**Three-axis desktop robotic arm: product brief**

**Who and why**
- Schools, training labs and small workshops buy from our catalogue. They teach robot motion and move small, smooth objects between trays.
- It arrives assembled and must work on an ordinary table.

**What it must do**
- Carry 500 g at any reach.
- Pick from and place on the table anywhere from 180 to 240 mm from the base's axis, through at least 270° of turn.
- Reach 80°/s on each axis with the full load.
- Keep the tool pointing straight down without extra programming.
- Return to a taught point within 3 mm.
- Find its own zero after switching on.

**Safety and control**
- Buttons on the arm for run, home and stop. While the supply is on, stop must not let the arm or its load fall.
- Wireless control from a classroom computer.

**Limits**
- Parked: at most 210 mm wide and 330 mm high, to fit a school cupboard.
- At most 3.5 kg, so that one person can carry it.
- Stands free with the full load at full reach. Owners may also want to screw it down.
- 12 V adapter with a 5.5 × 2.1 mm plug, at most 35 W.
- Dry indoor rooms, 10 to 35 °C.

**Must fit**
- Our suction cups: 20 mm across, M5 male thread 4.5 mm long, silicone tube 4.5 × 2.5 mm.

**Service**
- A shoulder or elbow motor can be changed with hand tools.

**Volume and cost**
- 300 a year.
- Catalogue price under 900 dollars, so parts and work should stay near 450 dollars.
- Processes and suppliers are open.

The designer's answer:

**What 500 g at arm's length asks**

I take links of 135 and 145 mm, with the cup 36 mm ahead of the wrist. With the upper arm 75° forward and the forearm level, the cup stands 135 × sin 75° + 145 + 36 = 311 mm from the base axis. The controller keeps the elbow angle between 30° and 150°, which limits use to 306 mm. I size for 311.

At table height the cup works from about 160 to 269 mm, which covers the pick zone with room at both ends.

**Keeping the elbow motor off the elbow**

A motor at the elbow is the simple layout, but the shoulder then carries everything. The arm and load ask 1.12 N m, the elbow's reaction adds 0.85, and a 0.43 kg motor at 130 mm adds 0.55. That makes 2.5 N m.

Instead, two motors face each other on the shoulder axis. The left one swings the upper arm. The right one turns a 38 mm crank, and a 135 mm rod carries its motion to the forearm's tail. This parallelogram leaves the shoulder 1.12 N m and the elbow 0.85, plus about 0.1 for a 0.4 s ramp.

All three axes use one bought unit: a NEMA 17 stepper with a 10:1 planetary gearbox.

- Holding: 0.27 × 10 × 0.96 = 2.6 N m.
- At 80°/s the motor turns at 133 rpm, and I estimate 0.19 × 10 × 0.9 = 1.7 N m. That is 1.4 times the shoulder's 1.22.
- The base only accelerates the arm and load, which takes under 0.3 N m.

Without the gearbox, 0.27 N m would not hold the arm. One motor type also serves the price.

**A level tool without a fourth motor**

A driven wrist would put another 0.43 kg at the forearm's end. The shoulder would need 1.22 + 0.55 = 1.77 N m, more than it has, and the cost would rise. Two more parallelograms do the job passively. One rod runs from a fixed post to a triangular plate at the elbow, and a second runs from that plate to the tool carrier.

The upper pins sit 20 mm ahead of and 39 mm above their pivots. That line is square to the forearm at 27° down, the middle of its travel from 30° up to 85° down. The wrist rod therefore keeps at least 23 mm of lever at both ends.

**Fitting the links between the motors**

Two geared motors take 2 × 66.5 = 133 mm of the 210 mm width. I put the whole linkage between 6 mm cheeks that stand 44 mm apart, which makes 189 mm. Most links are 3 or 5 mm plate, with 0.5 mm on each side of the rods.

At full forward lean the levelling rod's pin line passes 34 × sin 15° = 8.8 mm from the shoulder axis, where the left motor's 8 mm shaft ends. The rod is 5 mm wide and set back 1.5 mm, so 3.8 mm remains. A rubber buffer stops the arm there.

**Carrying the turret**

Hung on the gearbox shaft, the payload alone would tilt it with 4.9 N × 0.311 m = 1.5 N m. A 50 × 65 × 7 mm thin-section bearing takes weight and tilt instead. The shaft mainly transmits torque, through a hub on a 0.5 mm spring-steel flexure. The flexure gives about 1 mm for 100 N, so 0.3 mm of stack error loads the gearbox with some 30 to 35 N.

A lug on the turning clamp ring meets a tooth in the base plate at ±150°.

**Standing free**

The base plate is 185 × 180 × 5 mm. Its feet stand 80 mm ahead of the axis, 80 mm to each side and 75 mm behind.

With 500 g at 311 mm the moments add up to about 199 kg mm on 3.6 kg, so the centre of mass lies 55 mm ahead. That is 25 mm inside the front feet. To get there, the two posts and the board plate behind the axis are steel. They turn with the turret, so they balance the load in every direction. In aluminium they would be about 0.19 kg lighter, and the margin would fall to about 19 mm, of which the stop button's ramp takes 14.

A 155 × 165 mm plate with feet 65 mm out would leave only 9 mm at rest. Made of steel, with the posts and board plate in aluminium, it would bring the arm to 3.1 − 0.10 − 0.19 + 0.58 = 3.4 kg and leave about 12 mm, but the stop button's ramp would use that up. The larger base does more, though it brings the plate's corners closer to the pick zone: they reach 128 mm from the axis, and the cup's edge comes in to 170 mm there.

**Making 300 a year**

I keep the links and supports flat, because laser cutting needs no tooling at this volume and serves the price. Bearing seats and threads are finished afterwards in jigs.

- Cheeks, links, carrier plates and base plate: 6061-T6, laser-cut, black anodised.
- Upper arm: 3 mm 5052-H32, which folds at a 3 mm inside radius. It is bent in a channel die and its seats are reamed in line afterwards.
- Cover: milled from 6061, with 0.6 mm of room for the arm's spring-back. Its back is closed, as a small finger would fit through the arm's 17 mm slot.
- Turntable, base ring and hubs: turned from 6061, with seats and faces cut together where they must run true.
- Shafts, pins and sleeves: turned from 303 stainless. Cup stem: turned from brass.

**Bought parts, leads and air**

The pump, valve, microswitches, bearings, driver modules and Wi-Fi module are catalogue items. The 20 mm cup is rated at 11 N against 4.9 N of load.

The controller rides on the turret, so only the base switch's two leads and the adapter's cable cross the turning axis. The Wi-Fi aerial reaches past the edge of the steel board plate. The air tube keeps its slack in the upper arm's channel and is tied in front of the elbow shaft, clear of the forearm's tail.

The red button sets a latch. It cuts the base drive and the step pulses to the other two, which keep their holding current. The vacuum stays on.

**Assembly and service**

Most bearings go into their plates first. The carrier and forearm are built up on their shafts, then laid into the upper arm and capped at the elbow. The left cheek, arm and right cheek follow on the turntable. The base is closed from below, and pump, board and leads come last.

Each cheek sits on two dowels and two screws. With those screws out and the hub's set screws loosened, it slides off with its motor. On the left the pump comes along, and the buttons are taped to the motor, so they must be peeled off and taped to the new one. The base motor needs far more dismantling.

**Check against the brief**

- 500 g: met by calculation for torque, reserve 1.4 at the shoulder. The grip isn't shown yet: the cup's 11 N must be confirmed at the pump's −47 kPa, or a stronger pump chosen.
- Pick zone: met, 160 to 269 mm. Turn: met, 300°.
- 80°/s with load: to be tested.
- Tool pointing down: met in geometry. The play at full forward lean, where the levelling rod's lever is only 8.8 mm, is to be tested.
- Return within 3 mm: to be tested. Backlash of 15 arcmin, common in such gearboxes, alone is 1.3 mm at 306 mm.
- Own zero: three home switches are fitted; to be tested.
- Run, home and stop buttons: fitted. Stop without a fall: to be tested.
- Wireless: to be tested, as the aerial stands near steel.
- Parked size: met, 189 mm wide and 300 mm high.
- Mass: met without the energy store. The first estimate was 2.7 kg; adding up the pieces gives about 3.1 kg. That leaves 0.4 kg for the store.
- Standing free: met at rest by calculation. About 18 mm remains with all axes on 0.4 s ramps. On the stop button's 0.2 s ramp the 7 mm lost to the slower ramps doubles, and 55 + 14 = 69 mm. With feet 65 mm out the arm would lean on the outer part of its soles. At 80 mm, 11 mm remains, and this must be tested. Four corner threads allow screwing down.
- Supply: 12 V × 2.9 A = 34.8 W without a gripper, to be measured. With one drawing the 5 V converter's full 2 A, the drives' 28.8 W and its 10 W exceed 35 W, so the gripper's current must be limited. That leaves hardly any power for the energy store, which must charge while the drives are off. The 5.5 × 2.1 mm jack fits the plug.
- Indoor use at 10 to 35 °C: to be tested hot, as the drivers have no heat sinks. The bearings are not sealed.
- Cup and tube: met at the stem, with an M5 port 5.5 mm deep for the 4.5 mm thread and a 3.8 mm barb for the 2.5 mm bore. On the pump's port the tube must stretch from 2.5 to 4.4 mm, which is to be tested.
- Motor change: met for shoulder and elbow; the shoulder's also takes a new strip of foam tape.
- Cost: not costed; parts and work must be added up against the 450 dollars before release. One motor type, passive levelling, flat plates and no encoders serve it.

Weak spots still open: lost steps go unnoticed until the next homing, so the arm needs encoders or regular checks against its home switches. A jam can put 200 N on the drive rod's pins, which then rely on being tight; their strength and tightening torque have yet to be calculated.

One more is graver, and here safety is still missed:

- There is no brake, so the arm drops when unplugged and must be set down first. For a pulled plug or a power cut, the turret needs an energy store that runs drives, pump and controller until the arm is lowered, which after a stop must wait for the home button; the store's holding time, size, weight, room and price have to be worked out.

The model that follows has no energy store. A falling arm can hurt someone, so this must be put right before the arm is released.

design.py (build123d, millimetres) builds the pieces and their assembly, and ends with product, the parts list, where each made piece names the folder of its shop programs. Its other words: bodies: what moves as one, the first standing still; joins: how the copies of a body hold; joints: a tree, each at 0 in the pose drawn; flexible: thin and springy; stops: copies that meet at the end of a range; loops: pins that close a linkage; couples: gears, screws, belts and cables; followers: pushed along until they touch; cables: drawn only; order: each copy with the way it comes from, and how far; show: about six seconds of the product at work; in_place: wound, tied or threaded where it sits; yearly: how many are made in a year; spec: the ratings, loads, sizes and flows of such a product; drives: what moves each axis; tools: tool points with their payload; unit: two parts of one bought reducer or screw. Part 1 of 3:

FILE: design.py
"""Three-axis desktop arm: geared steppers, parallel drive of the forearm, level suction cup."""
import math

from build123d import *


# ---- Axes and links. x runs along the shoulder axis, the arm reaches toward +y.
SHOULDER_Z = 120
UPPER_L = 135
FORE_L = 145
LEAN = 7  # upper arm, forward from upright
DROP = 31  # forearm, below level
CRANK_R = 38
CRANK_RISE = 41  # crank and forearm tail, above level toward the back
LEVEL_R = 34  # lower levelling pins, behind shoulder and elbow
EAR = (20, 39)  # upper levelling pins, ahead of and above elbow and wrist
BASE_RANGE, SHOULDER_RANGE, ELBOW_RANGE = (-150, 150), (-22, 68), (-54, 61)
# The controller also keeps the angle between upper arm and forearm within 30 to 150 degrees, and the cup above the bench.
# Shoulder and elbow home together at equal speed, which keeps that angle as it is; the base follows. Each switch trips just ahead of a hard stop
PLAY = 0.5  # between neighbouring links
LEAD = 0.3  # lead-in chamfers
SLIP = 0.02  # off a shaft that slides into its seat
PRESS = 0.01  # off the seats of the small flanged bearings and the switch's dowel (N7)
TIGHT = 0.03  # off the seats of the base bearing and the larger dowels
DRAW = 0.2  # a shaft or spigot ends so far short of the stack that its screws clamp
GRIP = 0.04  # by which bought plastic plugs and caps are tight
THIN, THICK = 3, 5  # the two plate gauges of the arm

# ---- Screws: clearance hole, countersink, pitch. Screws and link pins take medium threadlocker
CLEAR = {3: 3.4, 4: 4.5, 6: 6.6}
SINK = {3: 6.8, 4: 9}
PITCH = {2: 0.4, 3: 0.5, 4: 0.7, 5: 0.8, 6: 1}

# ---- Geared stepper. NEMA 17 motor; the gearbox's face lies on z = 0
MOTOR_SQ, MOTOR_BOLTS = 42, 31
CAP_CORNER, STATOR_CORNER = 4.5, 6.5
FLANGE_D, BARREL_D, SPIGOT_D = 39, 42, 36
FLANGE_Z, BARREL_Z, ADAPTER_Z, FRONT_Z, STATOR_Z, REAR_Z = -4, -24, -31.5, -43, -57.5, -66.5  # where each ends
PILOT_D, PILOT_H, FACE_PCD, FACE_TAP = 22, 2, 28, 7
SHAFT_D, SHAFT_L, FLAT_L, FLAT_ACROSS = 8, 20, 15, 7
RETAINER_D, RETAINER_H = 11, 3  # the shaft's retaining ring, on which a hub's neck stops
MODULE, SUN, PLANET, RING = 0.3, 12, 48, 108
RATIO = 1 + RING / SUN
ORBIT = MODULE * (SUN + PLANET) / 2
TEETH_Z, PLANET_Z, PLANET_W, PLANET_PIN = (-20.5, -10), -19.5, 5.5, 4
ROTOR_D, ROTOR_SHAFT, INNER_BEARING = 22, 5, 16
SIDE_SCREW_Z, GRUB_Z = -27.5, (-7, -21.5)
MOTOR_PLUG_Z, MOTOR_BOARD = -60, (16, 4, 1.2)
SHIM_T, CAP_LUG, SHEET_T, SEAM = 1.6, 2, 0.5, 0.1

# ---- Base
FOOT_D, FOOT_TIP, FOOT_H, FOOT_SEAT, FOOT_PITCH = 18, 15, 10, 3, 160
FOOT_BEHIND = 75  # the rear feet, from the base axis
FOOT_AHEAD = FOOT_PITCH / 2  # the front feet stand as far ahead of the axis as beside it
BASE_W, BASE_T, BASE_CORNER = 185, 5, 8
BASE_L, BASE_Y = FOOT_BEHIND + FOOT_AHEAD + BASE_W - FOOT_PITCH, (FOOT_AHEAD - FOOT_BEHIND) / 2  # as much plate beyond the feet in front and behind as at the sides
BASE_TOP = FOOT_H + BASE_T
# The arm stands free with its rated load at full reach: the two posts and the board plate behind the base axis are steel, and weigh against it.
# It can also be screwed down: in place of the feet's screws, longer ones go up through the bench and the feet into the four corner threads
WINDOW_D = 60  # room for the clamp ring
STOP_LUG, STOP_ROOM = 16, 0.6  # degrees of the clamp ring's lug, which meets a tooth in the window at either end, and its play
SLEW_BORE, SLEW_OD, SLEW_W, SLEW_BALL = 50, 65, 7, 3.75  # thin-section bearing 6810
RING_D, RING_H = 80, 8.5
RING_LIP, RING_PCD = 61, 72.5
CLAMP_OD, CLAMP_ID, CLAMP_T, CLAMP_PCD = 54, 34, 2.5, 44
HUB_D, HUB_PCD = 26, 20  # all three hubs
BASE_HUB_L, BASE_HUB_SET, BASE_HUB_PILOT, BASE_HUB_NOSE = 12.5, 8.5, 14, 1.5
HUB_Z = FOOT_H
FLEXURE_T, FLEXURE_ARM, FLEXURE_EYE, FLEXURE_BLEND = 0.5, 5, 4.5, 2

# ---- Turret
TABLE_D, TABLE_T, TABLE_Z = 88, 6, 24
TABLE_TOP = TABLE_Z + TABLE_T
TABLE_HOLLOW, TABLE_SHOULDER, TABLE_WEB, TABLE_SEAT, TABLE_REBATE = 38, 52, 4.5, 2, 1
LUG_Y, LUG_H, LUG_GAP, LUG_TAP = 24, 10, 16, 7.5  # two lugs round the base gearbox carry the cheeks
SHAFT_HOLE, ACCESS_HOLE = 12, 4.5
BASE_MOTOR_Z = TABLE_TOP - TABLE_SEAT
CHEEK_T, CHEEK_W, CHEEK_IN, CHEEK_TOP, CHEEK_CROWN, CHEEK_KNEE = 6, 52, 22, 24, 22, 5
CHEEK_OUT = CHEEK_IN + CHEEK_T
CHEEK_FOOT = TABLE_TOP - TABLE_REBATE + PLAY - SHOULDER_Z
CHEEK_SCREW_Y, CHEEK_SCREW_Z = 19, TABLE_TOP + LUG_H / 2
CHEEK_DOWEL_Y, CHEEK_DOWEL_D, CHEEK_DOWEL_L = 13, 3, 8
STOP_HEAD, STOP_HEAD_H, BUFFER_D, BUFFER_BORE, STOP_LEVERS = 7, 4, 12, 6.8, (13, 15)  # the shoulder stops on a screw's head behind and a buffer in front
POST_FRONT, POST_BACK = -LUG_Y, -54.5
POST_SCREW_Y = (-29.5, -36.7)
POST_WINDOW, POST_WINDOW_AT = (14, 26), (-40, 62)  # wire way
POST_HEAD, LEVEL_POST_TOP, SWITCH_POST_TOP, SWITCH_POST_X = 6.5, 93.5, 90, 5
POST_HORN_R, POST_HORN_W = 3, 9  # the elbow's stop
DRIVER_WAY_D, SWITCH_DOWEL_D, SWITCH_DOWEL_L = 5, 2, 10
TAB_ANGLE, TAB_W, TAB_SCREWS, TAB_PIN_R = 61, 8, (33, 39.5), 50.5
DOWEL_D, DOWEL_L = 4, 16

# ---- Upper arm, in its own frame: y forward, z from the shoulder to the elbow
ARM_W, ARM_BACK, ARM_BEND = 41, 47, 3  # the bend's radius is one thickness
ARM_OUT, ARM_IN = ARM_W / 2, ARM_W / 2 - THIN
ARM_EDGE = ARM_BACK - THIN - ARM_BEND - PLAY  # the sides' back edge where there is no web
ARM_WEB, ARM_WINDOW = (20, 122), (17, 56)  # the window lies behind the cover
ARM_END_R = 29
ARM_ROOT_R, ARM_HEEL = 16, 11
ARM_TOE, ARM_TOE_R = 18, 4
ARM_WAIST, ARM_HOLLOW_R, ARM_HOLLOWS = 4, 30, (48, 85)
COVER_W, COVER_L, COVER_T, COVER_AT, COVER_EDGE = 47, 66, 3, 76.5, 2
COVER_SKIRT, COVER_SCREW_DOWN, COVER_SCREW_PITCH = 22, 14, 44
COVER_GAP, COVER_LEAD = 0.6, 0.5  # room for the spring-back of the arm's sides
CLIP_WALL, CLIP_W, CLIP_AT = 0.8, 7, (-14.2, -40.6)  # a clip holds the tool cable in the channel's corner
CLIP_SCREW = (-33, 106)  # its own screw lies under the cover's skirt
CAP_D, CAP_T, CAP_EDGE = 43, 4, 2.5
JOURNAL_D = 12  # spigot of the arm hub, journal of the crank hub
ARM_HUB_L, ARM_HUB_NECK = 6.5, CHEEK_OUT - RETAINER_H - ARM_IN
PIN_WAY_D = 8  # the crank's pin goes in through this hole

# ---- Flanged ball bearings: bore, outside, width, flange, flange thickness, inner ring's outside
F684 = (4, 9, 4, 10.3, 1, 5.6)
MF106 = (6, 10, 2.5, 11.2, 0.5, 7.4)
F6701 = (12, 18, 4, 19.5, 0.8, 14)

# ---- Linkage: the left face of each plate, across the arm
LEVEL_POST_X = -16
LEVEL_ROD_X = LEVEL_POST_X + THICK + PLAY
ELBOW_PLATE_X = LEVEL_ROD_X + THICK + PLAY
CRANK_X = WRIST_ROD_X = ELBOW_PLATE_X + THICK + PLAY
DRIVE_ROD_X = CARRIER_IN = CRANK_X + THICK + PLAY
FORE_IN = DRIVE_ROD_X + THICK + PLAY
FORE_OUT, CARRIER_OUT = FORE_IN + THIN, CARRIER_IN + THIN
ROD_W, ROD_EYE, ROD_BLEND, TIP_R = 7, 6.5, 4, 5
ARM_ROD_W, ARM_ROD_SET = 5, 1.5  # both rods are set back: the drive rod away from the crank's hub, the level rod from the motor's shaft
PIN_HEAD, PIN_HEAD_H, PIN_L = 7, 1.5, 12
PIN_STEP, PIN_STEP_D, PIN_PLAIN, PIN_KEY, PIN_KEY_DEEP = 0.3, 5.4, 5.5, 2.5, 1.5
PIN_SPACER_D, PIN_SPACER_BORE, PIN_SPACER_L, PIN_SPACER_NOSE = 8.6, 4.1, THICK + PLAY + F684[4] - F684[2], 0.5
AXLE_D, SLEEVE_D, SLEEVE_BORE, AXLE_TAP = MF106[0], 8, 6.1, 10
GUARD_R = 28
FORE_ROOT_R, FORE_TIP_R, PIVOT_R = 20, 9, 9
SPACER_D, SPACER_AT = 7, (45, 85)  # the forearm's two spacers
CRANK_HUB_X = ARM_OUT + F6701[4] - F6701[2]  # its shoulder, against the bearing
CRANK_HUB_L, CRANK_HUB_STEP, CRANK_HUB_SET, CRANK_HUB_PILOT = CRANK_HUB_X - CRANK_X - THICK, 0.5, 5, 2
SLEEVE_L = {"outer": ARM_OUT - FORE_OUT - MF106[4], "left": FORE_OUT + ELBOW_PLATE_X - MF106[2], "middle": THICK - 2 * (MF106[2] - MF106[4]),
            "wrist": FORE_IN - CARRIER_OUT - MF106[4]}
ELBOW_COLLAR = (ELBOW_PLATE_X + THICK + MF106[4], FORE_OUT + MF106[4] - MF106[2])
WRIST_COLLAR = tuple(s * (CARRIER_OUT + MF106[4] - MF106[2]) for s in (-1, 1))
ELBOW_SHAFT_L, WRIST_SHAFT_L = 2 * (ARM_IN - LEAD), 2 * (FORE_OUT - DRAW)
TUBE_LANE, SOCKET_AT, SOCKET_SIZE, TIE_HOLE = 8, (93, 8.5), (16, 9, 6), 3.2  # air tube at the elbow; tool socket on the left forearm plate

# ---- Tool, measured from the wrist
STAY_T = THIN - PLAY  # the left plate stands off its bearing's flange
BLOCK_T, BLOCK_Z, BLOCK_FROM, BLOCK_SCREWS, TOOL_Y = 8, -14, 11, (16, 25), 36
STEM_FOOT_D, STEM_FOOT_L, STEM_THREAD, STEM_RELIEF, STEM_BARB_Z, STEM_L = 10, 9, 6, (4.6, 2), 33, 41
STEM_BORE, STEM_STEP, STEM_PORT, STEM_GRIP = 3, 29, 5.5, 17
BARB_D, BARB_NECK, BARB_L, BARB_BORE = 3.8, 3.2, 3, 2
GASKET_T, GASKET_SQUEEZED = 0.5, 0.4
CUP_D, CUP_H, CUP_HEX, CUP_HEX_H, CUP_THREAD, CUP_THREAD_L = 20, 18, 8, 3, 5, 4.5

# ---- Board plate and controller. Places on the board are measured from its centre
PLATE_T, PLATE_X, PLATE_Z, PLATE_CORNER = 4, (-43.5, 36), (30.5, 93.5), 10
PLATE_SCREWS = ((LEVEL_POST_X + THICK / 2, 88), (LEVEL_POST_X + THICK / 2, 42), (SWITCH_POST_X + THICK / 2, 79), (SWITCH_POST_X + THICK / 2, 42))
STANDOFF_L, STANDOFF_FLATS = 10, 5.5
BOARD_W, BOARD_H, BOARD_T, BOARD_CORNER, BOARD_X, BOARD_Z, BOARD_HOLE = 70, 51, 1.6, 1, -7.5, 64.5, 3.2
PLATE_Y = POST_BACK - PLATE_T
BOARD_Y = PLATE_Y - STANDOFF_L
BOARD_HOLES = [(u, v) for u in (-19.5, 26.5) for v in (-21.5, 21.5)]
DRIVER_AT = [(12.7, v) for v in (-16, 0, 16)]  # base, shoulder, elbow
DRIVER_L, DRIVER_W, DRIVER_ROWS, PIN_PITCH, HEADER_H, SOCKET_H = 20.3, 15.2, 12.7, 2.54, 2.5, 8.5
MOTOR_SOCKET_AT = [(31.8, v) for v in (-14.5, 0, 14.5)]
LOAD_SOCKET_AT = [(-11.6, -20.5), (-3, -20.5)]  # valve, pump
SIGNAL_SOCKET_AT = [(-7, 22), (-7, 15)]  # home switches, buttons
TOOL_HEADER_AT, WIFI_AT, JACK_AT = (26.2, -12.5), (-29.5, 8.5), (-26, -18)
XH, PH = (2.5, 5.8, 7), (2, 4.5, 6)  # JST XH and PH: pitch, depth and height of the socket
SOCKET_WALL, PLUG_PROUD, HEADER_SET = 0.7, 2, 0.6

# ---- Pump, valve, buttons, home switches
PUMP_AT, PUMP_D, PUMP_CAN_D, PUMP_CAN_L, PUMP_BODY_L, PUMP_HEAD_L = (-41.5, -30, 41), 27, 24.4, 29, 21, 6
PUMP_PORT_ANGLE, PUMP_PORT_Z, PUMP_PORT_R, NOZZLE_D, NOZZLE_L = 248, 38, 18, 4.4, 8
PUMP_TIE_Z, PUMP_CLIP_ANGLE, PUMP_CLIP_D = 65, 88, 0.8
SADDLE_T, SADDLE_FOOT, SADDLE_SCREWS, SADDLE_TIE, SADDLE_EYE = CHEEK_T, 5, (25, 32), 15.5, 3.2  # from the pump's axis
SADDLE_NOSE, SADDLE_HORN, SADDLE_HEEL, SADDLE_END = 2.5, (7.5, 21), 18, 36
SADDLE_FACE = -CHEEK_OUT - PUMP_AT[0]
VALVE_X, VALVE_Z, VALVE_L, VALVE_W, VALVE_H, VALVE_COIL = 5.5, 90, 18.5, 15, 13, 10.5
VALVE_HEAD_L, VALVE_PORTS, VALVE_PORT_TOP, VALVE_INLET = 11.5, (21.5, 27), 12, 8.5
VALVE_TIE_X, VALVE_SLOT_Z = 13, 84.5
TIE_W, TIE_T, BUNDLE_D = 2.5, 0.8, 8.5
STRIP_L, STRIP_W, STRIP_T, STRIP_CORNER, STRIP_X, BUTTON_PITCH = 51, 22, 3, 1.5, -58, 14.5
WIRE_HOLE, WIRE_HOLE_Y = 2, -8
PAD_L, PAD_W, PAD_T = 45, 12, 2  # foam tape under all three buttons
STRIP_Z = SHOULDER_Z + MOTOR_SQ / 2 + PAD_T
TACT_W, TACT_H, TACT_STEM, TACT_TOP, TACT_TRAVEL, TACT_LEGS = 12, 3.6, 3.8, 7.3, 0.3, 5
KEY_W, KEY_H, KEY_NECK, LENS_W, LENS_H = 9.4, 2.2, 0.5, 11.6, 3.6
SWITCH_L, SWITCH_H, SWITCH_T, SWITCH_BELOW, SWITCH_HOLES = 19.8, 10.2, 6.4, 2.9, 9.5
SWITCH_HINGE, SWITCH_REACH, SWITCH_LIFT, SWITCH_ROLLER, SWITCH_TAGS = (-8.6, 7.6), 16, 12.5, 4.8, (-8, 0.8, 8)
BASE_SWITCH_R, BASE_SWITCH_ANGLE = 55, 230
TAG_SIZE, SHRINK_L, SHRINK_WALL = (0.5, 6.4, 3.2), 14, 0.45
SHOULDER_SWITCH_AT, ELBOW_SWITCH_AT = (-36.3, 100), (-44.1, 87.4)
WIRE_D, TUBE_D, CABLE_D = 1.3, 4.5, 5
TUBE_AHEAD = (SLEEVE_D + TUBE_D) / 2 + TIE_T
TUBE_BOW_X = (LEVEL_ROD_X + THICK + CRANK_X) / 2  # the air tube's slack lies midway between the level rod and the crank
TUBE_BOW = ((40, 19), (24, 25), (8, 34), (4, 45), (8, 56))  # behind the line of the upper arm's pivots, and along it

UP, DOWN = (Align.CENTER, Align.CENTER, Align.MIN), (Align.CENTER, Align.CENTER, Align.MAX)


def polar(r, angle):
    return (r * math.cos(math.radians(angle)), r * math.sin(math.radians(angle)))


def bolt_circle(pcd):
    return [polar(pcd / 2, a) for a in (45, 135, 225, 315)]


def plus(*points):
    return tuple(sum(c) for c in zip(*points))


def pair(middle, pitch):
    return [(middle[0] + s * pitch / 2, middle[1]) for s in (-1, 1)]


def outline(*corners):
    """A face wrapped anticlockwise round circles (x, y, r); r = 0 is a sharp corner, r < 0 a hollow."""
    rim = lambda c, a: Vector(c[0] + c[2] * math.cos(a), c[1] + c[2] * math.sin(a))
    spans = list(zip(corners, corners[1:] + corners[:1]))
    normals = [math.atan2(b[1] - a[1], b[0] - a[0]) - math.acos((a[2] - b[2]) / math.dist(a[:2], b[:2])) for a, b in spans]
    edges = []
    for k, (a, b) in enumerate(spans):
        if a[2]:
            sweep = (normals[k] - normals[k - 1]) % math.tau - math.tau * (a[2] < 0)
            edges.append(Edge.make_three_point_arc(*(rim(a, normals[k - 1] + f * sweep) for f in (0, 0.5, 1))))
        edges.append(Edge.make_line(rim(a, normals[k]), rim(b, normals[k])))
    return Face(Wire(edges))


def sector(r, middle, angle):
    """A wedge from the origin, whose flanks reach r."""
    return Face(Wire.make_polygon([(0, 0), polar(r, middle - angle / 2), polar(2 * r, middle), polar(r, middle + angle / 2)]))


def section(*points):
    """The half section (radius, z) of a turned piece."""
    return Face(Wire.make_polygon([(r, 0, z) for r, z in points]))


def seat(d, depth=None):
    """A reamed or bored hole with its lead-in, at the current locations."""
    CounterSinkHole(d / 2, d / 2 + LEAD, depth, counter_sink_angle=90)


def sunk(size, depth=None):
    """The hole of an ISO 10642 countersunk screw, at the current locations."""
    CounterSinkHole(CLEAR[size] / 2, SINK[size] / 2, depth, counter_sink_angle=90)


def facing(point, way):
    """A place whose z axis looks along way."""
    return Plane(origin=point, z_dir=way).location


def radial(r, angle, z):
    return facing((*polar(r, angle), z), (*polar(1, angle), 0))


TAIL = polar(CRANK_R, 180 - CRANK_RISE + DROP)  # in the forearm's frame
PIN_WAY = polar(CRANK_R, 180 - CRANK_RISE + LEAN)  # in the upper arm's frame
BASE_SWITCH_HOLES = [polar(BASE_SWITCH_R + s * SWITCH_HOLES / 2, BASE_SWITCH_ANGLE) for s in (-1, 1)]
FEET = [(s * FOOT_PITCH / 2, y) for s in (-1, 1) for y in (-FOOT_BEHIND, FOOT_AHEAD)]
CHEEK_SCREWS = pair((0, CHEEK_SCREW_Z - SHOULDER_Z), 2 * CHEEK_SCREW_Y)  # in the cheek's frame
CHEEK_DOWELS = pair((0, CHEEK_SCREW_Z - SHOULDER_Z), 2 * CHEEK_DOWEL_Y)  # likewise
SADDLE_HOLES = [(-PUMP_AT[1] - y, PUMP_TIE_Z - SHOULDER_Z) for y in SADDLE_SCREWS]  # likewise
POST_SCREWS = [(x + THICK / 2, y) for x in (LEVEL_POST_X, SWITCH_POST_X) for y in POST_SCREW_Y]
TAB_HOLES = [polar(r, TAB_ANGLE) for r in TAB_SCREWS]
STANDOFFS = [(BOARD_X + u, BOARD_Z + v) for u, v in BOARD_HOLES]
COVER_SCREWS = [(COVER_SCREW_DOWN - ARM_BACK, COVER_AT + s * COVER_SCREW_PITCH / 2) for s in (-1, 1)]
WIRE_HOLES = [p for k in (-1, 0, 1) for p in pair((k * BUTTON_PITCH, WIRE_HOLE_Y), TACT_LEGS)]
SET_ANGLES = (0, 90)  # one set screw on the shaft's flat, one square to it
RING_SCREWS = [polar(RING_PCD / 2, a) for a in range(0, 360, 90)]
# Where the arm's lower and front edges look at the ends of its range, and the stops that they meet, in the left cheek's frame
HEEL_WAY = math.degrees(math.atan2(ARM_HEEL, -ARM_EDGE) + math.acos(ARM_ROOT_R / math.hypot(ARM_HEEL, ARM_EDGE))) - LEAN - SHOULDER_RANGE[0]
TOE_WAY = -LEAN - SHOULDER_RANGE[1]
ARM_STOPS = [plus(polar(ARM_ROOT_R + d / 2, 180 - way), polar(lever, 180 - way + turn))
             for d, way, lever, turn in zip((STOP_HEAD, BUFFER_D), (HEEL_WAY, TOE_WAY), STOP_LEVERS, (90, -90))]
CRANK_HOME = 180 - CRANK_RISE + ELBOW_RANGE[1]
POST_HORN = plus((0, SHOULDER_Z), polar(CRANK_R, CRANK_HOME), polar(ROD_EYE + POST_HORN_R, CRANK_HOME + 90))
ELBOW_SWITCH_DOWEL, ELBOW_SWITCH_SCREW = pair(ELBOW_SWITCH_AT, SWITCH_HOLES)
SOCKET_TIE_HOLE = (SOCKET_AT[0], SOCKET_AT[1] - (SOCKET_SIZE[1] + TIE_HOLE) / 2)


# ================================================================ Base
def make_base_plate():
    with BuildPart() as plate:
        with BuildSketch():
            with Locations((0, BASE_Y)):
                RectangleRounded(BASE_W, BASE_L, BASE_CORNER)
        extrude(amount=-BASE_T)
        chamfer(plate.edges().group_by(Axis.Z)[-1], LEAD)
        with BuildSketch():
            Circle(WINDOW_D / 2)
            add(sector(WINDOW_D, 270, 360 - (BASE_RANGE[1] - BASE_RANGE[0]) - STOP_LUG), mode=Mode.SUBTRACT)
            Circle(CLAMP_OD / 2 + STOP_ROOM)
        extrude(amount=-BASE_T, mode=Mode.SUBTRACT)
        with Locations(*RING_SCREWS):
            Hole(CLEAR[4] / 2)
        with Locations(*FEET):
            Hole(3 / 2)
        with Locations(*[(s * x, y) for x, y in BASE_SWITCH_HOLES for s in (-1, 1)]):
            Hole(2 / 2)  # the home switch goes on either side
    return plate.part


def make_base_ring():
    """The outer ring of the 6810 bearing is pressed in, and lies between the lip and the plate."""
    bore = (SLEW_OD - TIGHT) / 2
    with BuildPart() as ring:
        revolve(section((bore + LEAD, 0), (RING_D / 2, 0), (RING_D / 2, RING_H - LEAD), (RING_D / 2 - LEAD, RING_H), (RING_LIP / 2, RING_H),
                        (RING_LIP / 2, SLEW_W), (bore, SLEW_W), (bore, LEAD)), Axis.Z)
        with Locations(*RING_SCREWS):
            Hole(4 / 2)
    return ring.part


def make_base_hub():
    """z = 0 lies on the flexure; the neck stops on the gearbox shaft's retaining ring."""
    pilot, below, top = (BASE_HUB_PILOT - SLIP) / 2, -BASE_HUB_NOSE, BASE_MOTOR_Z - RETAINER_H - HUB_Z
    with BuildPart() as hub:
        revolve(section((SHAFT_D / 2, below), (pilot - LEAD, below), (pilot, below + LEAD), (pilot, 0), (HUB_D / 2, 0), (HUB_D / 2, BASE_HUB_L),
                        (RETAINER_D / 2, BASE_HUB_L), (RETAINER_D / 2, top - LEAD), (RETAINER_D / 2 - LEAD, top), (SHAFT_D / 2 + LEAD, top), (SHAFT_D / 2, top - LEAD)), Axis.Z)
        with Locations(*bolt_circle(HUB_PCD)):
            Hole(3 / 2)
        with Locations(*[radial(0, a, BASE_HUB_SET) for a in SET_ANGLES]):
            Cylinder(4 / 2, HUB_D, align=UP, mode=Mode.SUBTRACT)
    return hub.part


def make_base_flexure():
    """Holds the hub against turning, without backlash, and leaves its height to the 6810 bearing:
    the four arms give 1 mm for 100 N, so the stack's 0.3 mm puts some 35 N on the gearbox's shaft."""
    with BuildPart() as flexure:
        with BuildSketch() as shape:
            Circle(HUB_D / 2)
            Rectangle(RING_PCD, FLEXURE_ARM)
            Rectangle(FLEXURE_ARM, RING_PCD)
            with Locations(*RING_SCREWS):
                Circle(FLEXURE_EYE)
            fillet([v for v in shape.vertices() if abs(min(abs(v.X), abs(v.Y)) - FLEXURE_ARM / 2) < 1e-3], FLEXURE_BLEND)
        extrude(amount=-FLEXURE_T)
        Hole((BASE_HUB_PILOT + DRAW) / 2)
        with Locations(*bolt_circle(HUB_PCD)):
            Hole(CLEAR[3] / 2)
        with Locations(*RING_SCREWS):
            Hole(CLEAR[4] / 2)
    return flexure.part


def make_clamp_ring():
    with BuildPart() as ring:
        with BuildSketch():
            Circle(WINDOW_D / 2 - STOP_ROOM)
            add(sector(WINDOW_D, 270, STOP_LUG), mode=Mode.INTERSECT)
            Circle(CLAMP_OD / 2)
            Circle(CLAMP_ID / 2, mode=Mode.SUBTRACT)
        extrude(amount=-CLAMP_T)
        with Locations(*bolt_circle(CLAMP_PCD)):
            sunk(3)
    return ring.part


# ================================================================ Turret
def make_turntable():
    """z = 0 is the disc's underside; the spigot below it carries the 6810 bearing's inner ring."""
    foot, shoulder, face = BASE_TOP + DRAW - TABLE_Z, BASE_TOP + SLEW_W - TABLE_Z, TABLE_T - TABLE_SEAT
    spigot, socket = (SLEW_BORE - SLIP) / 2, BARREL_D / 2 + PLAY
    with BuildPart() as table:
        revolve(section((TABLE_HOLLOW / 2, foot), (spigot - LEAD, foot), (spigot, foot + LEAD), (spigot, shoulder), (TABLE_SHOULDER / 2, shoulder), (TABLE_SHOULDER / 2, 0),
                        (TABLE_D / 2, 0), (TABLE_D / 2, TABLE_T), (socket, TABLE_T), (socket, face), (PILOT_D / 2 + LEAD, face), (PILOT_D / 2, face - LEAD),
                        (PILOT_D / 2, face - PILOT_H - PLAY), (SHAFT_HOLE / 2, face - PILOT_H - PLAY), (SHAFT_HOLE / 2, face - TABLE_WEB), (TABLE_HOLLOW / 2, face - TABLE_WEB)), Axis.Z)
        with BuildSketch(Plane.XY.offset(TABLE_T)):
            Rectangle(2 * CHEEK_IN, 2 * LUG_Y)
            Circle(socket, mode=Mode.SUBTRACT)
        extrude(amount=LUG_H)
        with Locations((0, 0, TABLE_T - TABLE_REBATE)):
            Box(TABLE_D, LUG_GAP, 2 * LUG_H, align=UP, mode=Mode.SUBTRACT)
            with GridLocations(2 * CHEEK_IN + TABLE_D, 0, 2, 1):
                Box(TABLE_D, TABLE_D, TABLE_REBATE, align=UP, mode=Mode.SUBTRACT)  # room for the cheeks' feet
        with Locations(*[facing((s * CHEEK_IN, y, CHEEK_SCREW_Z - TABLE_Z), (s, 0, 0)) for s in (-1, 1) for y, _ in CHEEK_SCREWS]):
            Cylinder(4 / 2, LUG_TAP, align=DOWN, mode=Mode.SUBTRACT)
        with Locations(*[facing((s * CHEEK_IN, y, CHEEK_SCREW_Z - TABLE_Z), (s, 0, 0)) for s in (-1, 1) for y, _ in CHEEK_DOWELS]):
            seat(CHEEK_DOWEL_D - TIGHT, LUG_TAP)
        with Locations(*[facing((*p, face - TABLE_WEB), (0, 0, -1)) for p in bolt_circle(FACE_PCD)]):
            sunk(3)
        with Locations(*[facing((*p, 0), (0, 0, -1)) for p in POST_SCREWS]):
            sunk(3)
        with Locations(*[(*p, foot) for p in bolt_circle(CLAMP_PCD)]):
            Cylinder(3 / 2, FACE_TAP, align=UP, mode=Mode.SUBTRACT)
        with Locations(*TAB_HOLES):
            Hole(3 / 2)
        with Locations(*[radial(0, a, HUB_Z + BASE_HUB_SET - TABLE_Z) for a in SET_ANGLES]):
            Cylinder(ACCESS_HOLE / 2, SLEW_OD / 2, align=UP, mode=Mode.SUBTRACT)  # for the key of the hub's set screws
    return table.part


def make_home_tab():
    with BuildPart() as tab:
        extrude(outline((TAB_SCREWS[0], 0, TAB_W / 2), (TAB_PIN_R, 0, TAB_W / 2)), THIN)
        with Locations(*[(r, 0) for r in TAB_SCREWS]):
            Hole(CLEAR[3] / 2)
        with Locations((TAB_PIN_R, 0, THIN)):
            seat(DOWEL_D - TIGHT)
    return tab.part


def make_cheek():
    """The origin is the shoulder axis on the inner face; the gearbox seats on the outer one.
    Two dowels line the shafts up, and with its two screws out the cheek slides off with its motor."""
    with BuildPart() as cheek:
        with BuildSketch():
            Polygon((-CHEEK_W / 2, CHEEK_FOOT), (CHEEK_W / 2, CHEEK_FOOT), (CHEEK_W / 2, CHEEK_KNEE), (CHEEK_CROWN / 2, CHEEK_TOP),
                    (-CHEEK_CROWN / 2, CHEEK_TOP), (-CHEEK_W / 2, CHEEK_KNEE), align=None)
        extrude(amount=CHEEK_T)
        with Locations((0, 0, CHEEK_T)):
            CounterBoreHole(SHAFT_HOLE / 2, PILOT_D / 2, PILOT_H + PLAY)
        chamfer(cheek.edges().filter_by(GeomType.CIRCLE).sort_by(Axis.Z)[-1], LEAD)
        with Locations(*[facing((*p, 0), (0, 0, -1)) for p in bolt_circle(FACE_PCD)]):
            sunk(3)
        with Locations(*SADDLE_HOLES):
            Hole(3 / 2)
        with Locations(*ARM_STOPS):
            Hole(4 / 2)
        with Locations(*CHEEK_SCREWS):
            Hole(CLEAR[4] / 2)
        with Locations(*[facing((*p, 0), (0, 0, -1)) for p in CHEEK_DOWELS]):
            seat(CHEEK_DOWEL_D + SLIP)
    return cheek.part


def make_pump_saddle():
    """Cradles the pump's can, whose axis is the origin. The tie goes through its eye and back between horn and cheek."""
    back, top = PUMP_CAN_D / 2, SADDLE_FACE - SADDLE_FOOT
    with BuildPart() as saddle:
        with BuildSketch():
            Polygon((SADDLE_NOSE, SADDLE_HORN[0]), (back, SADDLE_HORN[0]), (back, SADDLE_HEEL), (SADDLE_FACE, SADDLE_HEEL), (SADDLE_FACE, SADDLE_END), (top, SADDLE_END),
                    (top, SADDLE_HORN[1]), (SADDLE_NOSE, SADDLE_HORN[1]), align=None)
            Circle(PUMP_CAN_D / 2, mode=Mode.SUBTRACT)
        extrude(amount=SADDLE_T)
        with Locations(facing((0, SADDLE_TIE, SADDLE_T / 2), (1, 0, 0))):
            Hole(SADDLE_EYE / 2)
        with Locations(*[facing((0, y, SADDLE_T / 2), (1, 0, 0)) for y in SADDLE_SCREWS]):
            Hole(CLEAR[3] / 2)
    return saddle.part


def post_holes(switch_screws, plate_screws):
    """What both posts have: the wire way, and tapped holes for a switch, the turntable and the board plate."""
    extrude(outline(*[(POST_WINDOW_AT[0], POST_WINDOW_AT[1] + s * (POST_WINDOW[1] - POST_WINDOW[0]) / 2, POST_WINDOW[0] / 2) for s in (-1, 1)]), THICK, mode=Mode.SUBTRACT)
    with Locations(*switch_screws):
        Hole(2 / 2)
    with Locations(*[facing((y, TABLE_TOP, THICK / 2), (0, -1, 0)) for y in POST_SCREW_Y], *[facing((POST_BACK, z, THICK / 2), (-1, 0, 0)) for _, z in plate_screws]):
        Cylinder(3 / 2, FACE_TAP, align=DOWN, mode=Mode.SUBTRACT)


def make_level_post():
    """Anchors the lower levelling rod, and carries the shoulder's home switch and the board plate."""
    with BuildPart() as post:
        extrude(outline((POST_BACK, TABLE_TOP, 0), (POST_FRONT, TABLE_TOP, 0), (POST_FRONT - TIP_R, SHOULDER_SWITCH_AT[1], TIP_R), (-LEVEL_R, SHOULDER_Z, POST_HEAD),
                        (POST_BACK, LEVEL_POST_TOP, 0)), THICK)
        post_holes(pair(SHOULDER_SWITCH_AT, SWITCH_HOLES), PLATE_SCREWS[:2])
        with Locations(ELBOW_SWITCH_SCREW):
            Hole(DRIVER_WAY_D / 2)  # a driver reaches the elbow switch's screw through this
        with Locations((-LEVEL_R, SHOULDER_Z)):
            Hole(4 / 2)
    return post.part


def make_switch_post():
    """Carries the board plate and, on a dowel and a screw, the elbow's home switch; the drive rod's eye stops on its horn.
    Its front falls back from the base motor's plug."""
    front = ELBOW_SWITCH_AT[0] + SWITCH_L / 2
    with BuildPart() as post:
        extrude(outline((POST_BACK, TABLE_TOP, 0), (POST_FRONT, TABLE_TOP, 0), (POST_FRONT, POST_WINDOW_AT[1], 0),
                        (front, SWITCH_POST_TOP, 0), (*POST_HORN, POST_HORN_R), (front - POST_HORN_W, SWITCH_POST_TOP, 0), (POST_BACK, SWITCH_POST_TOP, 0)), THICK)
        post_holes([ELBOW_SWITCH_SCREW], PLATE_SCREWS[2:])
        with Locations(facing((*ELBOW_SWITCH_DOWEL, 0), (0, 0, -1))):
            seat(SWITCH_DOWEL_D - PRESS)
    return post.part


def make_board_plate():
    with BuildPart() as plate:
        with BuildSketch() as shape:
            Polygon(*[(PLATE_X[i], PLATE_Z[k]) for i, k in ((0, 0), (1, 0), (1, 1), (0, 1))], align=None)
            corners = shape.vertices().sort_by_distance((PLATE_X[1], PLATE_Z[1]))
            fillet(corners[1:], PLATE_CORNER)
            fillet(shape.vertices().sort_by_distance((PLATE_X[1], PLATE_Z[1]))[0], PLATE_T / 2)
            with Locations((VALVE_X + VALVE_L / 2, VALVE_Z)):
                Rectangle(VALVE_L + PLAY, VALVE_H, align=(Align.CENTER, Align.MIN), mode=Mode.SUBTRACT)  # the valve lies in this notch
            with Locations((VALVE_TIE_X, VALVE_SLOT_Z)):
                Circle(PLATE_T / 2, mode=Mode.SUBTRACT)
            with Locations(*PLATE_SCREWS, *STANDOFFS):
                Circle(CLEAR[3] / 2, mode=Mode.SUBTRACT)
        extrude(amount=PLATE_T)
    return plate.part


def make_button_strip():
    with BuildPart() as strip:
        with BuildSketch():
            Rectangle(STRIP_L, STRIP_W)
            chamfer(vertices(), STRIP_CORNER)
            with Locations(*WIRE_HOLES):
                Circle(WIRE_HOLE / 2, mode=Mode.SUBTRACT)
        extrude(amount=STRIP_T)
    return strip.part


def make_controller():
    with BuildPart() as board:
        with BuildSketch():
            RectangleRounded(BOARD_W, BOARD_H, BOARD_CORNER)
            with Locations(*BOARD_HOLES):
                Circle(BOARD_HOLE / 2, mode=Mode.SUBTRACT)
            with Locations(JACK_AT):
                with Locations(Rot(0, 0, 90), Location((-6, 0), 90), (-3, -4.7)):
                    SlotOverall(3, 1, mode=Mode.SUBTRACT)  # for the power jack's three legs
        extrude(amount=BOARD_T)
    return board.part


# ================================================================ Upper arm
def arm_side():
    """One side of the upper arm up to its back edge; the heel presses the home switch, and the toe meets the buffer."""
    hollows = [(ARM_WAIST + ARM_HOLLOW_R, z, -ARM_HOLLOW_R) for z in ARM_HOLLOWS]
    return outline((0, 0, ARM_ROOT_R), (ARM_ROOT_R - ARM_TOE_R, ARM_TOE, ARM_TOE_R), *hollows, (0, UPPER_L, ARM_END_R), (-ARM_EDGE, UPPER_L, 0), (-ARM_EDGE, ARM_HEEL, 0))


def make_upper_arm():
    with BuildPart() as arm:
        for x in (-ARM_OUT, ARM_IN):
            extrude(Plane.YZ.offset(x) * arm_side(), THIN, dir=(1, 0, 0))
        with BuildSketch(Plane.XY.offset(ARM_WEB[0])):
            RectangleRounded(ARM_W, 2 * ARM_BACK, ARM_BEND + THIN)
            RectangleRounded(2 * ARM_IN, 2 * (ARM_BACK - THIN), ARM_BEND, mode=Mode.SUBTRACT)
            with Locations((0, -ARM_EDGE)):
                Rectangle(2 * ARM_W, 2 * ARM_BACK, align=(Align.CENTER, Align.MIN), mode=Mode.SUBTRACT)
        extrude(amount=ARM_WEB[1] - ARM_WEB[0])
        with BuildSketch(Plane.XZ.offset(ARM_BACK)):
            with Locations((0, COVER_AT)):
                SlotOverall(ARM_WINDOW[1], ARM_WINDOW[0], rotation=90)
        extrude(amount=-THIN, mode=Mode.SUBTRACT)
        with Locations(facing((-ARM_OUT, 0, 0), (-1, 0, 0))):
            Hole(JOURNAL_D / 2, THIN)
        with Locations(facing((ARM_OUT, 0, 0), (1, 0, 0))):
            seat(F6701[1] - PRESS, THIN)
        with Locations(*[facing((-ARM_OUT, *p), (-1, 0, 0)) for p in (*bolt_circle(HUB_PCD), CLIP_SCREW)]):
            sunk(3, THIN)
        with Locations(*[facing((s * ARM_OUT, 0, UPPER_L), (s, 0, 0)) for s in (-1, 1)]):
            seat(SLEEVE_D, THIN)
        with Locations(*[facing((0, *p), (1, 0, 0)) for p in COVER_SCREWS]):
            Hole(3 / 2)
        with Locations(facing((ARM_IN, *PIN_WAY), (1, 0, 0))):
            Cylinder(PIN_WAY_D / 2, THIN, align=UP, mode=Mode.SUBTRACT)
    return arm.part


def make_cover():
    """z = 0 lies on the arm's back, whose window it closes to fingers."""
    with BuildPart() as cover:
        with BuildSketch(Plane.XY.offset(-COVER_SKIRT)):
            RectangleRounded(COVER_W, COVER_L, COVER_EDGE)
        extrude(amount=COVER_SKIRT + COVER_T)
        fillet(cover.edges().group_by(Axis.Z)[-1], COVER_EDGE)
        Box(ARM_W + COVER_GAP, COVER_L, COVER_SKIRT, align=DOWN, mode=Mode.SUBTRACT)
        chamfer(cover.edges().filter_by(Axis.Y).group_by(Axis.Z)[0].sort_by(Axis.X)[1:3], COVER_LEAD)
        with Locations(*[facing((s * COVER_W / 2, t * COVER_SCREW_PITCH / 2, -COVER_SCREW_DOWN), (s, 0, 0)) for s in (-1, 1) for t in (-1, 1)]):
            sunk(3, COVER_T + 1)
    return cover.part


def make_elbow_cap():
    with BuildPart() as cap:
        Cylinder(CAP_D / 2, CAP_T, align=UP)
        fillet(cap.edges().group_by(Axis.Z)[-1], CAP_EDGE)
        with Locations((0, 0, CAP_T)):
            sunk(4)
    return cap.part


def make_arm_hub():
    """z = 0 lies against the inside of the arm, and the spigot stands in its hole. The neck stops on the gearbox shaft's retaining ring, which centres the arm between the cheeks."""
    spigot, neck = (JOURNAL_D - SLIP) / 2, RETAINER_D / 2
    with BuildPart() as hub:
        revolve(section((SHAFT_D / 2, -ARM_HUB_L), (HUB_D / 2, -ARM_HUB_L), (HUB_D / 2, 0), (spigot, 0), (spigot, THIN), (neck, THIN + spigot - neck),
                        (neck, ARM_HUB_NECK - LEAD), (neck - LEAD, ARM_HUB_NECK), (SHAFT_D / 2 + LEAD, ARM_HUB_NECK), (SHAFT_D / 2, ARM_HUB_NECK - LEAD)), Axis.Z)
        with Locations(*bolt_circle(HUB_PCD)):
            Hole(3 / 2)
        with Locations(*[radial(0, a, -ARM_HUB_L / 2) for a in SET_ANGLES]):
            Cylinder(4 / 2, HUB_D, align=UP, mode=Mode.SUBTRACT)
    return hub.part


def make_crank_hub():
    """z = 0 is the shoulder for the F6701 bearing on which the arm's free side rides."""
    journal, end, pilot_end = (JOURNAL_D - SLIP) / 2, F6701[2], -CRANK_HUB_L - CRANK_HUB_PILOT
    with BuildPart() as hub:
        revolve(section((SHAFT_D / 2, pilot_end), (journal - LEAD, pilot_end), (journal, pilot_end + LEAD), (journal, -CRANK_HUB_L), (HUB_D / 2, -CRANK_HUB_L),
                        (HUB_D / 2, -CRANK_HUB_STEP), (F6701[5] / 2, -CRANK_HUB_STEP), (F6701[5] / 2, 0), (journal, 0), (journal, end - LEAD), (journal - LEAD, end),
                        (SHAFT_D / 2 + LEAD, end), (SHAFT_D / 2, end - LEAD)), Axis.Z)
        with Locations(*bolt_circle(HUB_PCD)):
            Hole(3 / 2)
        with Locations(*[radial(0, a, -CRANK_HUB_SET) for a in SET_ANGLES]):
            Cylinder(4 / 2, HUB_D, align=UP, mode=Mode.SUBTRACT)
    return hub.part


# ================================================================ Linkage
def make_crank():
    with BuildPart() as crank:
        extrude(outline((0, 0, HUB_D / 2 + 2), (CRANK_R, 0, TIP_R)), THICK)
        with Locations((0, 0, THICK)):
            seat(JOURNAL_D)
        with Locations(*[facing((*p, 0), (0, 0, -1)) for p in bolt_circle(HUB_PCD)]):
            sunk(3)
        with Locations((CRANK_R, 0)):
            Hole(4 / 2)
    return crank.part


def rod(length, wide, aside=0):
    """The eyes take their bearings from either side."""
    with BuildPart() as link:
        with BuildSketch() as shape:
            with Locations((0, -aside)):
                Rectangle(length, wide, align=(Align.MIN, Align.CENTER))
            with Locations((0, 0), (length, 0)):
                Circle(ROD_EYE)
            fillet([v for v in shape.vertices() if abs(abs(v.Y + aside) - wide / 2) < 1e-3], ROD_BLEND)
        extrude(amount=THICK)
        with Locations(*[facing((x, 0, z), (0, 0, way)) for x in (0, length) for z, way in ((THICK, 1), (0, -1))]):
            seat(F684[1] - PRESS)
    return link.part


def make_arm_rod():
    return rod(UPPER_L, ARM_ROD_W, ARM_ROD_SET)


def make_wrist_rod():
    return rod(FORE_L, ROD_W)


def make_elbow_plate():
    with BuildPart() as plate:
        extrude(outline((0, 0, PIVOT_R), (*EAR, TIP_R), (-LEVEL_R, 0, TIP_R)), THICK)
        with Locations((0, 0, THICK), facing((0, 0, 0), (0, 0, -1))):
            seat(MF106[1] - PRESS)
        with Locations(EAR, (-LEVEL_R, 0)):
            Hole(4 / 2)
    return plate.part


def forearm_holes(outside):
    with Locations(facing((0, 0, THIN * (outside > 0)), (0, 0, outside))):
        seat(MF106[1] - PRESS)
    with Locations(facing((FORE_L, 0, THIN * (outside < 0)), (0, 0, -outside))):
        seat(AXLE_D)
    with Locations(*[(s, 0) for s in SPACER_AT]):
        Hole(CLEAR[4] / 2)


def make_forearm_left():
    """Its round root shields the tool cable at the elbow, and the tool socket is tied to it."""
    with BuildPart() as plate:
        with BuildSketch() as shape:
            add(outline((0, 0, FORE_ROOT_R), (FORE_L, 0, FORE_TIP_R)))
            Circle(GUARD_R)
            fillet([v for v in shape.vertices() if 0 < v.X < GUARD_R - 1], FORE_ROOT_R)
        extrude(amount=THIN)
        forearm_holes(-1)
        with Locations(SOCKET_TIE_HOLE):
            Hole(TIE_HOLE / 2)
    return plate.part


def make_forearm_right():
    """The drive rod pushes on its tail."""
    with BuildPart() as plate:
        extrude(outline((0, 0, FORE_ROOT_R), (FORE_L, 0, FORE_TIP_R), (0, 0, FORE_ROOT_R), (*TAIL, TIP_R)), THIN)
        forearm_holes(1)
        with Locations(TAIL):
            Hole(4 / 2)
    return plate.part


def make_forearm_spacer():
    with BuildPart() as spacer:
        Cylinder(SPACER_D / 2, 2 * FORE_IN)
        with Locations(*[facing((0, 0, s * FORE_IN), (0, 0, s)) for s in (-1, 1)]):
            Hole(4 / 2, FACE_TAP)
    return spacer.part


def axle(length, collar):
    """A 6 mm shaft with a collar, tapped M4 at both ends."""
    with BuildPart() as shaft:
        Cylinder((AXLE_D - SLIP) / 2, length)
        chamfer(shaft.edges().filter_by(GeomType.CIRCLE), LEAD)
        with Locations((0, 0, collar[0])):
            Cylinder(SLEEVE_D / 2, collar[1] - collar[0], align=UP)
        with Locations(*[facing((0, 0, s * length / 2), (0, 0, s)) for s in (-1, 1)]):
            Hole(4 / 2, AXLE_TAP)
    return shaft.part


def make_elbow_shaft():
    """The forearm is built up on it, and it passes between the arm's sides with 0.3 mm to spare at each."""
    return axle(ELBOW_SHAFT_L, ELBOW_COLLAR)


def make_wrist_shaft():
    return axle(WRIST_SHAFT_L, WRIST_COLLAR)


def sleeve(outside, bore, length):
    with BuildPart() as bush:
        Cylinder(outside / 2, length, align=UP)
        Hole(bore / 2)
    return bush.part

def make_outer_sleeve():
    """Goes in from outside, through the arm's side and over the elbow shaft's end; the cap clamps it on the bearing's inner ring."""
    r, bore, length = (SLEEVE_D - SLIP) / 2, AXLE_D / 2, SLEEVE_L["outer"]
    with BuildPart() as bush:
        revolve(section((bore + LEAD, 0), (r - LEAD, 0), (r, LEAD), (r, length), (bore, length), (bore, LEAD)), Axis.Z)
    return bush.part


def make_left_sleeve():
    return sleeve(SLEEVE_D, SLEEVE_BORE, SLEEVE_L["left"])


def make_middle_sleeve():
    """Its length is set to the elbow plate's sheet, batch by batch, so that the two bearings are not preloaded."""
    return sleeve(SLEEVE_D, SLEEVE_BORE, SLEEVE_L["middle"])


def make_wrist_sleeve():
    return sleeve(SLEEVE_D, SLEEVE_BORE, SLEEVE_L["wrist"])


def make_pin_spacer():
    """The rod's eye centres it until the pin is in; its nose bears on the inner ring."""
    with BuildPart() as spacer:
        Cylinder(PIN_SPACER_D / 2, PIN_SPACER_L - PIN_SPACER_NOSE, align=UP)
        Cylinder(F684[5] / 2, PIN_SPACER_L, align=UP)
        Hole(PIN_SPACER_BORE / 2)
    return spacer.part


def make_link_pin():
    """z = 0 bears on the inner ring of an F684 bearing; the end is M4."""
    journal, top = (F684[0] - SLIP) / 2, PIN_STEP + PIN_HEAD_H
    with BuildPart() as pin:
        revolve(section((0, -PIN_L), (1.5, -PIN_L), (2, 0.5 - PIN_L), (2, -PIN_PLAIN), (journal, -PIN_PLAIN), (journal, 0), (PIN_STEP_D / 2, 0),
                        (PIN_STEP_D / 2, PIN_STEP), (PIN_HEAD / 2, PIN_STEP), (PIN_HEAD / 2, top), (0, top)), Axis.Z)
        fillet(pin.edges().group_by(Axis.Z)[-1], PIN_HEAD_H - PLAY)
        with BuildSketch(Plane.XY.offset(top)):
            RegularPolygon(PIN_KEY / 2, 6, major_radius=False)
        extrude(amount=-PIN_KEY_DEEP, mode=Mode.SUBTRACT)
    return pin.part


# ================================================================ Tool carrier
BLOCK_HOLES = [(y, BLOCK_Z + BLOCK_T / 2) for y in BLOCK_SCREWS]


def make_carrier_plate():
    """The right plate: its bearing is pressed in and locates the carrier."""
    with BuildPart() as plate:
        extrude(outline((0, 0, PIVOT_R), *[(*p, TIP_R) for p in (*BLOCK_HOLES, EAR)]), THIN)
        with Locations((0, 0, THIN)):
            seat(MF106[1] - PRESS)
        with Locations(*BLOCK_HOLES):
            Hole(CLEAR[3] / 2)
        with Locations(EAR):
            Hole(4 / 2)
    return plate.part


def make_carrier_stay():
    """The left plate: it floats on its bearing, so the carrier's width preloads nothing, and the flange outside it keeps the carrier from walking left."""
    with BuildPart() as plate:
        extrude(outline((0, 0, PIVOT_R), *[(*p, TIP_R) for p in BLOCK_HOLES]), STAY_T)
        with Locations(facing((0, 0, 0), (0, 0, -1))):
            seat(MF106[1] + SLIP)
        with Locations(*BLOCK_HOLES):
            Hole(CLEAR[3] / 2)
    return plate.part


def make_tool_block():
    """A length of flat bar, whose faces keep the two plates parallel."""
    with BuildPart() as block:
        with Locations((0, BLOCK_FROM)):
            Box(2 * CARRIER_IN, TOOL_Y + CARRIER_IN - BLOCK_FROM, BLOCK_T, align=(Align.CENTER, Align.MIN, Align.MIN))
        with Locations((0, TOOL_Y)):
            Hole(CLEAR[STEM_THREAD] / 2)
        with Locations(*[facing((0, y, BLOCK_T / 2), (1, 0, 0)) for y in BLOCK_SCREWS]):
            Hole(3 / 2)
    return block.part


def make_cup_stem():
    """M5 port for the cup below, M6 for two nuts that set its height, and a barb for 4.5 x 2.5 tube."""
    r, neck, relief = STEM_THREAD / 2, STEM_RELIEF[0] / 2, STEM_FOOT_L + STEM_RELIEF[1]
    with BuildPart() as stem:
        revolve(section((CUP_THREAD / 2, 0), (STEM_FOOT_D / 2, 0), (STEM_FOOT_D / 2, STEM_FOOT_L), (neck, STEM_FOOT_L), (neck, relief), (r, relief),
                        (r, STEM_BARB_Z - r + neck), (neck, STEM_BARB_Z), (BARB_NECK / 2, STEM_BARB_Z), (BARB_NECK / 2, STEM_L - BARB_L), (BARB_D / 2, STEM_L - BARB_L),
                        (BARB_NECK / 2 - 0.2, STEM_L), (BARB_BORE / 2, STEM_L), (BARB_BORE / 2, STEM_STEP + (STEM_BORE - BARB_BORE) * 0.3),
                        (STEM_BORE / 2, STEM_STEP), (STEM_BORE / 2, STEM_PORT), (CUP_THREAD / 2, STEM_PORT)), Axis.Z)
    return stem.part


# ================================================================ Geared stepper, bought as one unit
def teeth(count, inner, outer, thicker, turn):
    """The outline of involute teeth between two radii, each thicker by so much than half the pitch."""
    pitch_r = MODULE * count / 2
    base_r = pitch_r * math.cos(math.radians(20))
    involute = lambda r: math.tan(math.acos(min(base_r / r, 1))) - math.acos(min(base_r / r, 1))
    half = lambda r: math.degrees((math.pi * MODULE / 2 + thicker) / (2 * pitch_r) + involute(pitch_r) - involute(r))
    radii = (inner, pitch_r, outer)
    flanks = [(r, -half(r)) for r in radii] + [(r, half(r)) for r in radii[::-1]]
    return Face(Wire.make_polygon([polar(r, a + 360 * (k + turn) / count) for k in range(count) for r, a in flanks]))


def motor_square(corner):
    far, near = MOTOR_SQ / 2, MOTOR_SQ / 2 - corner
    return Face(Wire.make_polygon([(far, -near), (far, near), (near, far), (-near, far), (-far, near), (-far, -near), (-near, -far), (near, -far)]))


def seams(corner, heights, deep):
    """Fine grooves round a motor's square."""
    with BuildSketch(*[Plane.XY.offset(z) for z in heights], mode=Mode.PRIVATE) as rings:
        Rectangle(2 * MOTOR_SQ, 2 * MOTOR_SQ)
        add(motor_square(corner).scale(1 - 2 * deep / MOTOR_SQ), mode=Mode.SUBTRACT)
    extrude(rings.sketch, deep, dir=(0, 0, 1), mode=Mode.SUBTRACT)


def cross_recess(span, deep):
    Box(span, span / 4, 2 * deep, mode=Mode.SUBTRACT)
    Box(span / 4, span, 2 * deep, mode=Mode.SUBTRACT)


def make_gearbox_flange():
    with BuildPart() as flange:
        revolve(section((INNER_BEARING / 2, TEETH_Z[1]), (SPIGOT_D / 2, TEETH_Z[1]), (SPIGOT_D / 2, FLANGE_Z), (FLANGE_D / 2, FLANGE_Z), (FLANGE_D / 2, 0), (PILOT_D / 2 - SLIP, 0),
                        (PILOT_D / 2 - SLIP, PILOT_H), (SHAFT_HOLE / 2, PILOT_H), (SHAFT_HOLE / 2, 0), (INNER_BEARING / 2, 0)), Axis.Z)
        with Locations(*bolt_circle(FACE_PCD)):
            Cylinder(3 / 2, FACE_TAP, align=DOWN, mode=Mode.SUBTRACT)
    return flange.part


def make_gearbox_ring():
    pitch_r = MODULE * RING / 2
    with BuildPart() as ring:
        with Locations((0, 0, BARREL_Z)):
            Cylinder(BARREL_D / 2, FLANGE_Z - BARREL_Z, align=UP)
        chamfer(ring.edges().filter_by(GeomType.CIRCLE), LEAD)
        for start, end in ((BARREL_Z, TEETH_Z[0]), (TEETH_Z[1], FLANGE_Z)):
            with Locations((0, 0, start)):
                Cylinder(SPIGOT_D / 2, end - start, align=UP, mode=Mode.SUBTRACT)
        with Locations(*[radial(BARREL_D / 2, a, z) for a in range(0, 360, 90) for z in GRUB_Z]):
            CounterBoreHole(0.8, 1.5, 0.6, 2)  # sunk grub screws
        extrude(teeth(RING, pitch_r - 0.8 * MODULE, pitch_r + 1.25 * MODULE, 0.04, 0), BARREL_Z, dir=(0, 0, 1), mode=Mode.SUBTRACT)
    return ring.part


def make_gearbox_adapter():
    with BuildPart() as adapter:
        extrude(Pos(0, 0, ADAPTER_Z) * motor_square(CAP_CORNER), BARREL_Z - ADAPTER_Z, dir=(0, 0, 1))
        chamfer(adapter.edges().group_by(Axis.Z)[0], LEAD)
        with Locations((0, 0, BARREL_Z)):
            Cylinder(SPIGOT_D / 2, TEETH_Z[0] - BARREL_Z, align=UP)
        with Locations(facing((0, 0, ADAPTER_Z), (0, 0, -1))):
            CounterBoreHole(ROTOR_SHAFT, PILOT_D / 2, PILOT_H)
        with Locations(*[radial(MOTOR_SQ / 2, a, SIDE_SCREW_Z) for a in range(0, 360, 90)]):
            CounterSinkHole(1.5, 2.8, 7, counter_sink_angle=90)
    return adapter.part


def make_gearbox_screws():
    with BuildPart() as screw:
        revolve(section((0, -7), (1.5, -7), (1.5, -1.3), (2.8, 0), (0, 0)), Axis.Z)
        cross_recess(3, 1)
    with BuildPart() as screws:
        with Locations(*[radial(MOTOR_SQ / 2, a, SIDE_SCREW_Z) for a in range(0, 360, 90)]):
            add(screw.part)
    return screws.part


def bearing_pair(bore, tops):
    with BuildPart() as bearings:
        for top in tops:
            r, pitch_r, R = bore / 2 + SLIP, (bore + INNER_BEARING) / 4, INNER_BEARING / 2
            revolve(section((r, top - 5), (pitch_r - 1, top - 5), (pitch_r - 1, top - 4.6), (pitch_r + 1, top - 4.6), (pitch_r + 1, top - 5), (R, top - 5),
                            (R, top), (pitch_r + 1, top), (pitch_r + 1, top - 0.4), (pitch_r - 1, top - 0.4), (pitch_r - 1, top), (r, top)), Axis.Z)
    return bearings.part


def make_gearbox_bearings():
    return bearing_pair(SHAFT_D, (0, -5))  # two 688


def make_motor_bearings():
    return bearing_pair(ROTOR_SHAFT, (ADAPTER_Z, REAR_Z + 6.5))  # two 625


def make_output_shaft():
    """The planet carrier with its shaft; the flat faces +x."""
    back = PLANET_Z + PLANET_W + LEAD
    with BuildPart() as shaft:
        revolve(section((0, back), (ORBIT + PLANET_PIN, back), (ORBIT + PLANET_PIN, TEETH_Z[1] - PLAY), (5, TEETH_Z[1] - PLAY), (5, TEETH_Z[1] - SLIP), (SHAFT_D / 2 - SLIP / 2, TEETH_Z[1] - SLIP),
                        (SHAFT_D / 2 - SLIP / 2, SHAFT_L - PLAY), (SHAFT_D / 2 - PLAY, SHAFT_L), (0, SHAFT_L)), Axis.Z)
        with Locations((0, 0, SLIP)):
            Cylinder(RETAINER_D / 2, RETAINER_H - SLIP, align=UP)
        with Locations((FLAT_ACROSS - SHAFT_D / 2, 0, SHAFT_L)):
            Box(SHAFT_D, SHAFT_D, FLAT_L, align=(Align.MIN, Align.CENTER, Align.MAX), mode=Mode.SUBTRACT)
        with Locations((0, 0, back)):
            with PolarLocations(ORBIT, 3):
                Cylinder(PLANET_PIN / 2 - SLIP, PLANET_W + 2 * LEAD, align=DOWN)
    return shaft.part


def make_planet():
    pitch_r = MODULE * PLANET / 2
    with BuildPart() as planet:
        extrude(teeth(PLANET, pitch_r - 1.25 * MODULE, pitch_r + 0.8 * MODULE, -0.04, 0), PLANET_W, dir=(0, 0, 1))
        Hole(PLANET_PIN / 2)
    return planet.part


def make_motor_rotor():
    """Two toothed cups on a magnet, with the sun cut on the shaft's end."""
    pitch_r, middle = MODULE * SUN / 2, (FRONT_Z + STATOR_Z) / 2
    r, R = ROTOR_SHAFT / 2, ROTOR_D / 2 - 0.1
    with BuildPart() as rotor:
        revolve(section((0, REAR_Z + 1.5), (r, REAR_Z + 1.5), (r, STATOR_Z), (R, STATOR_Z), (R, middle - 1), (R - 1, middle - 1), (R - 1, middle + 1), (R, middle + 1),
                        (R, FRONT_Z), (r, FRONT_Z), (r, TEETH_Z[0]), (0, TEETH_Z[0])), Axis.Z)
        extrude(Pos(0, 0, TEETH_Z[0]) * teeth(SUN, pitch_r - 1.25 * MODULE, pitch_r + MODULE, -0.04, 0.5), PLANET_Z + PLANET_W - TEETH_Z[0], dir=(0, 0, 1))
    return rotor.part
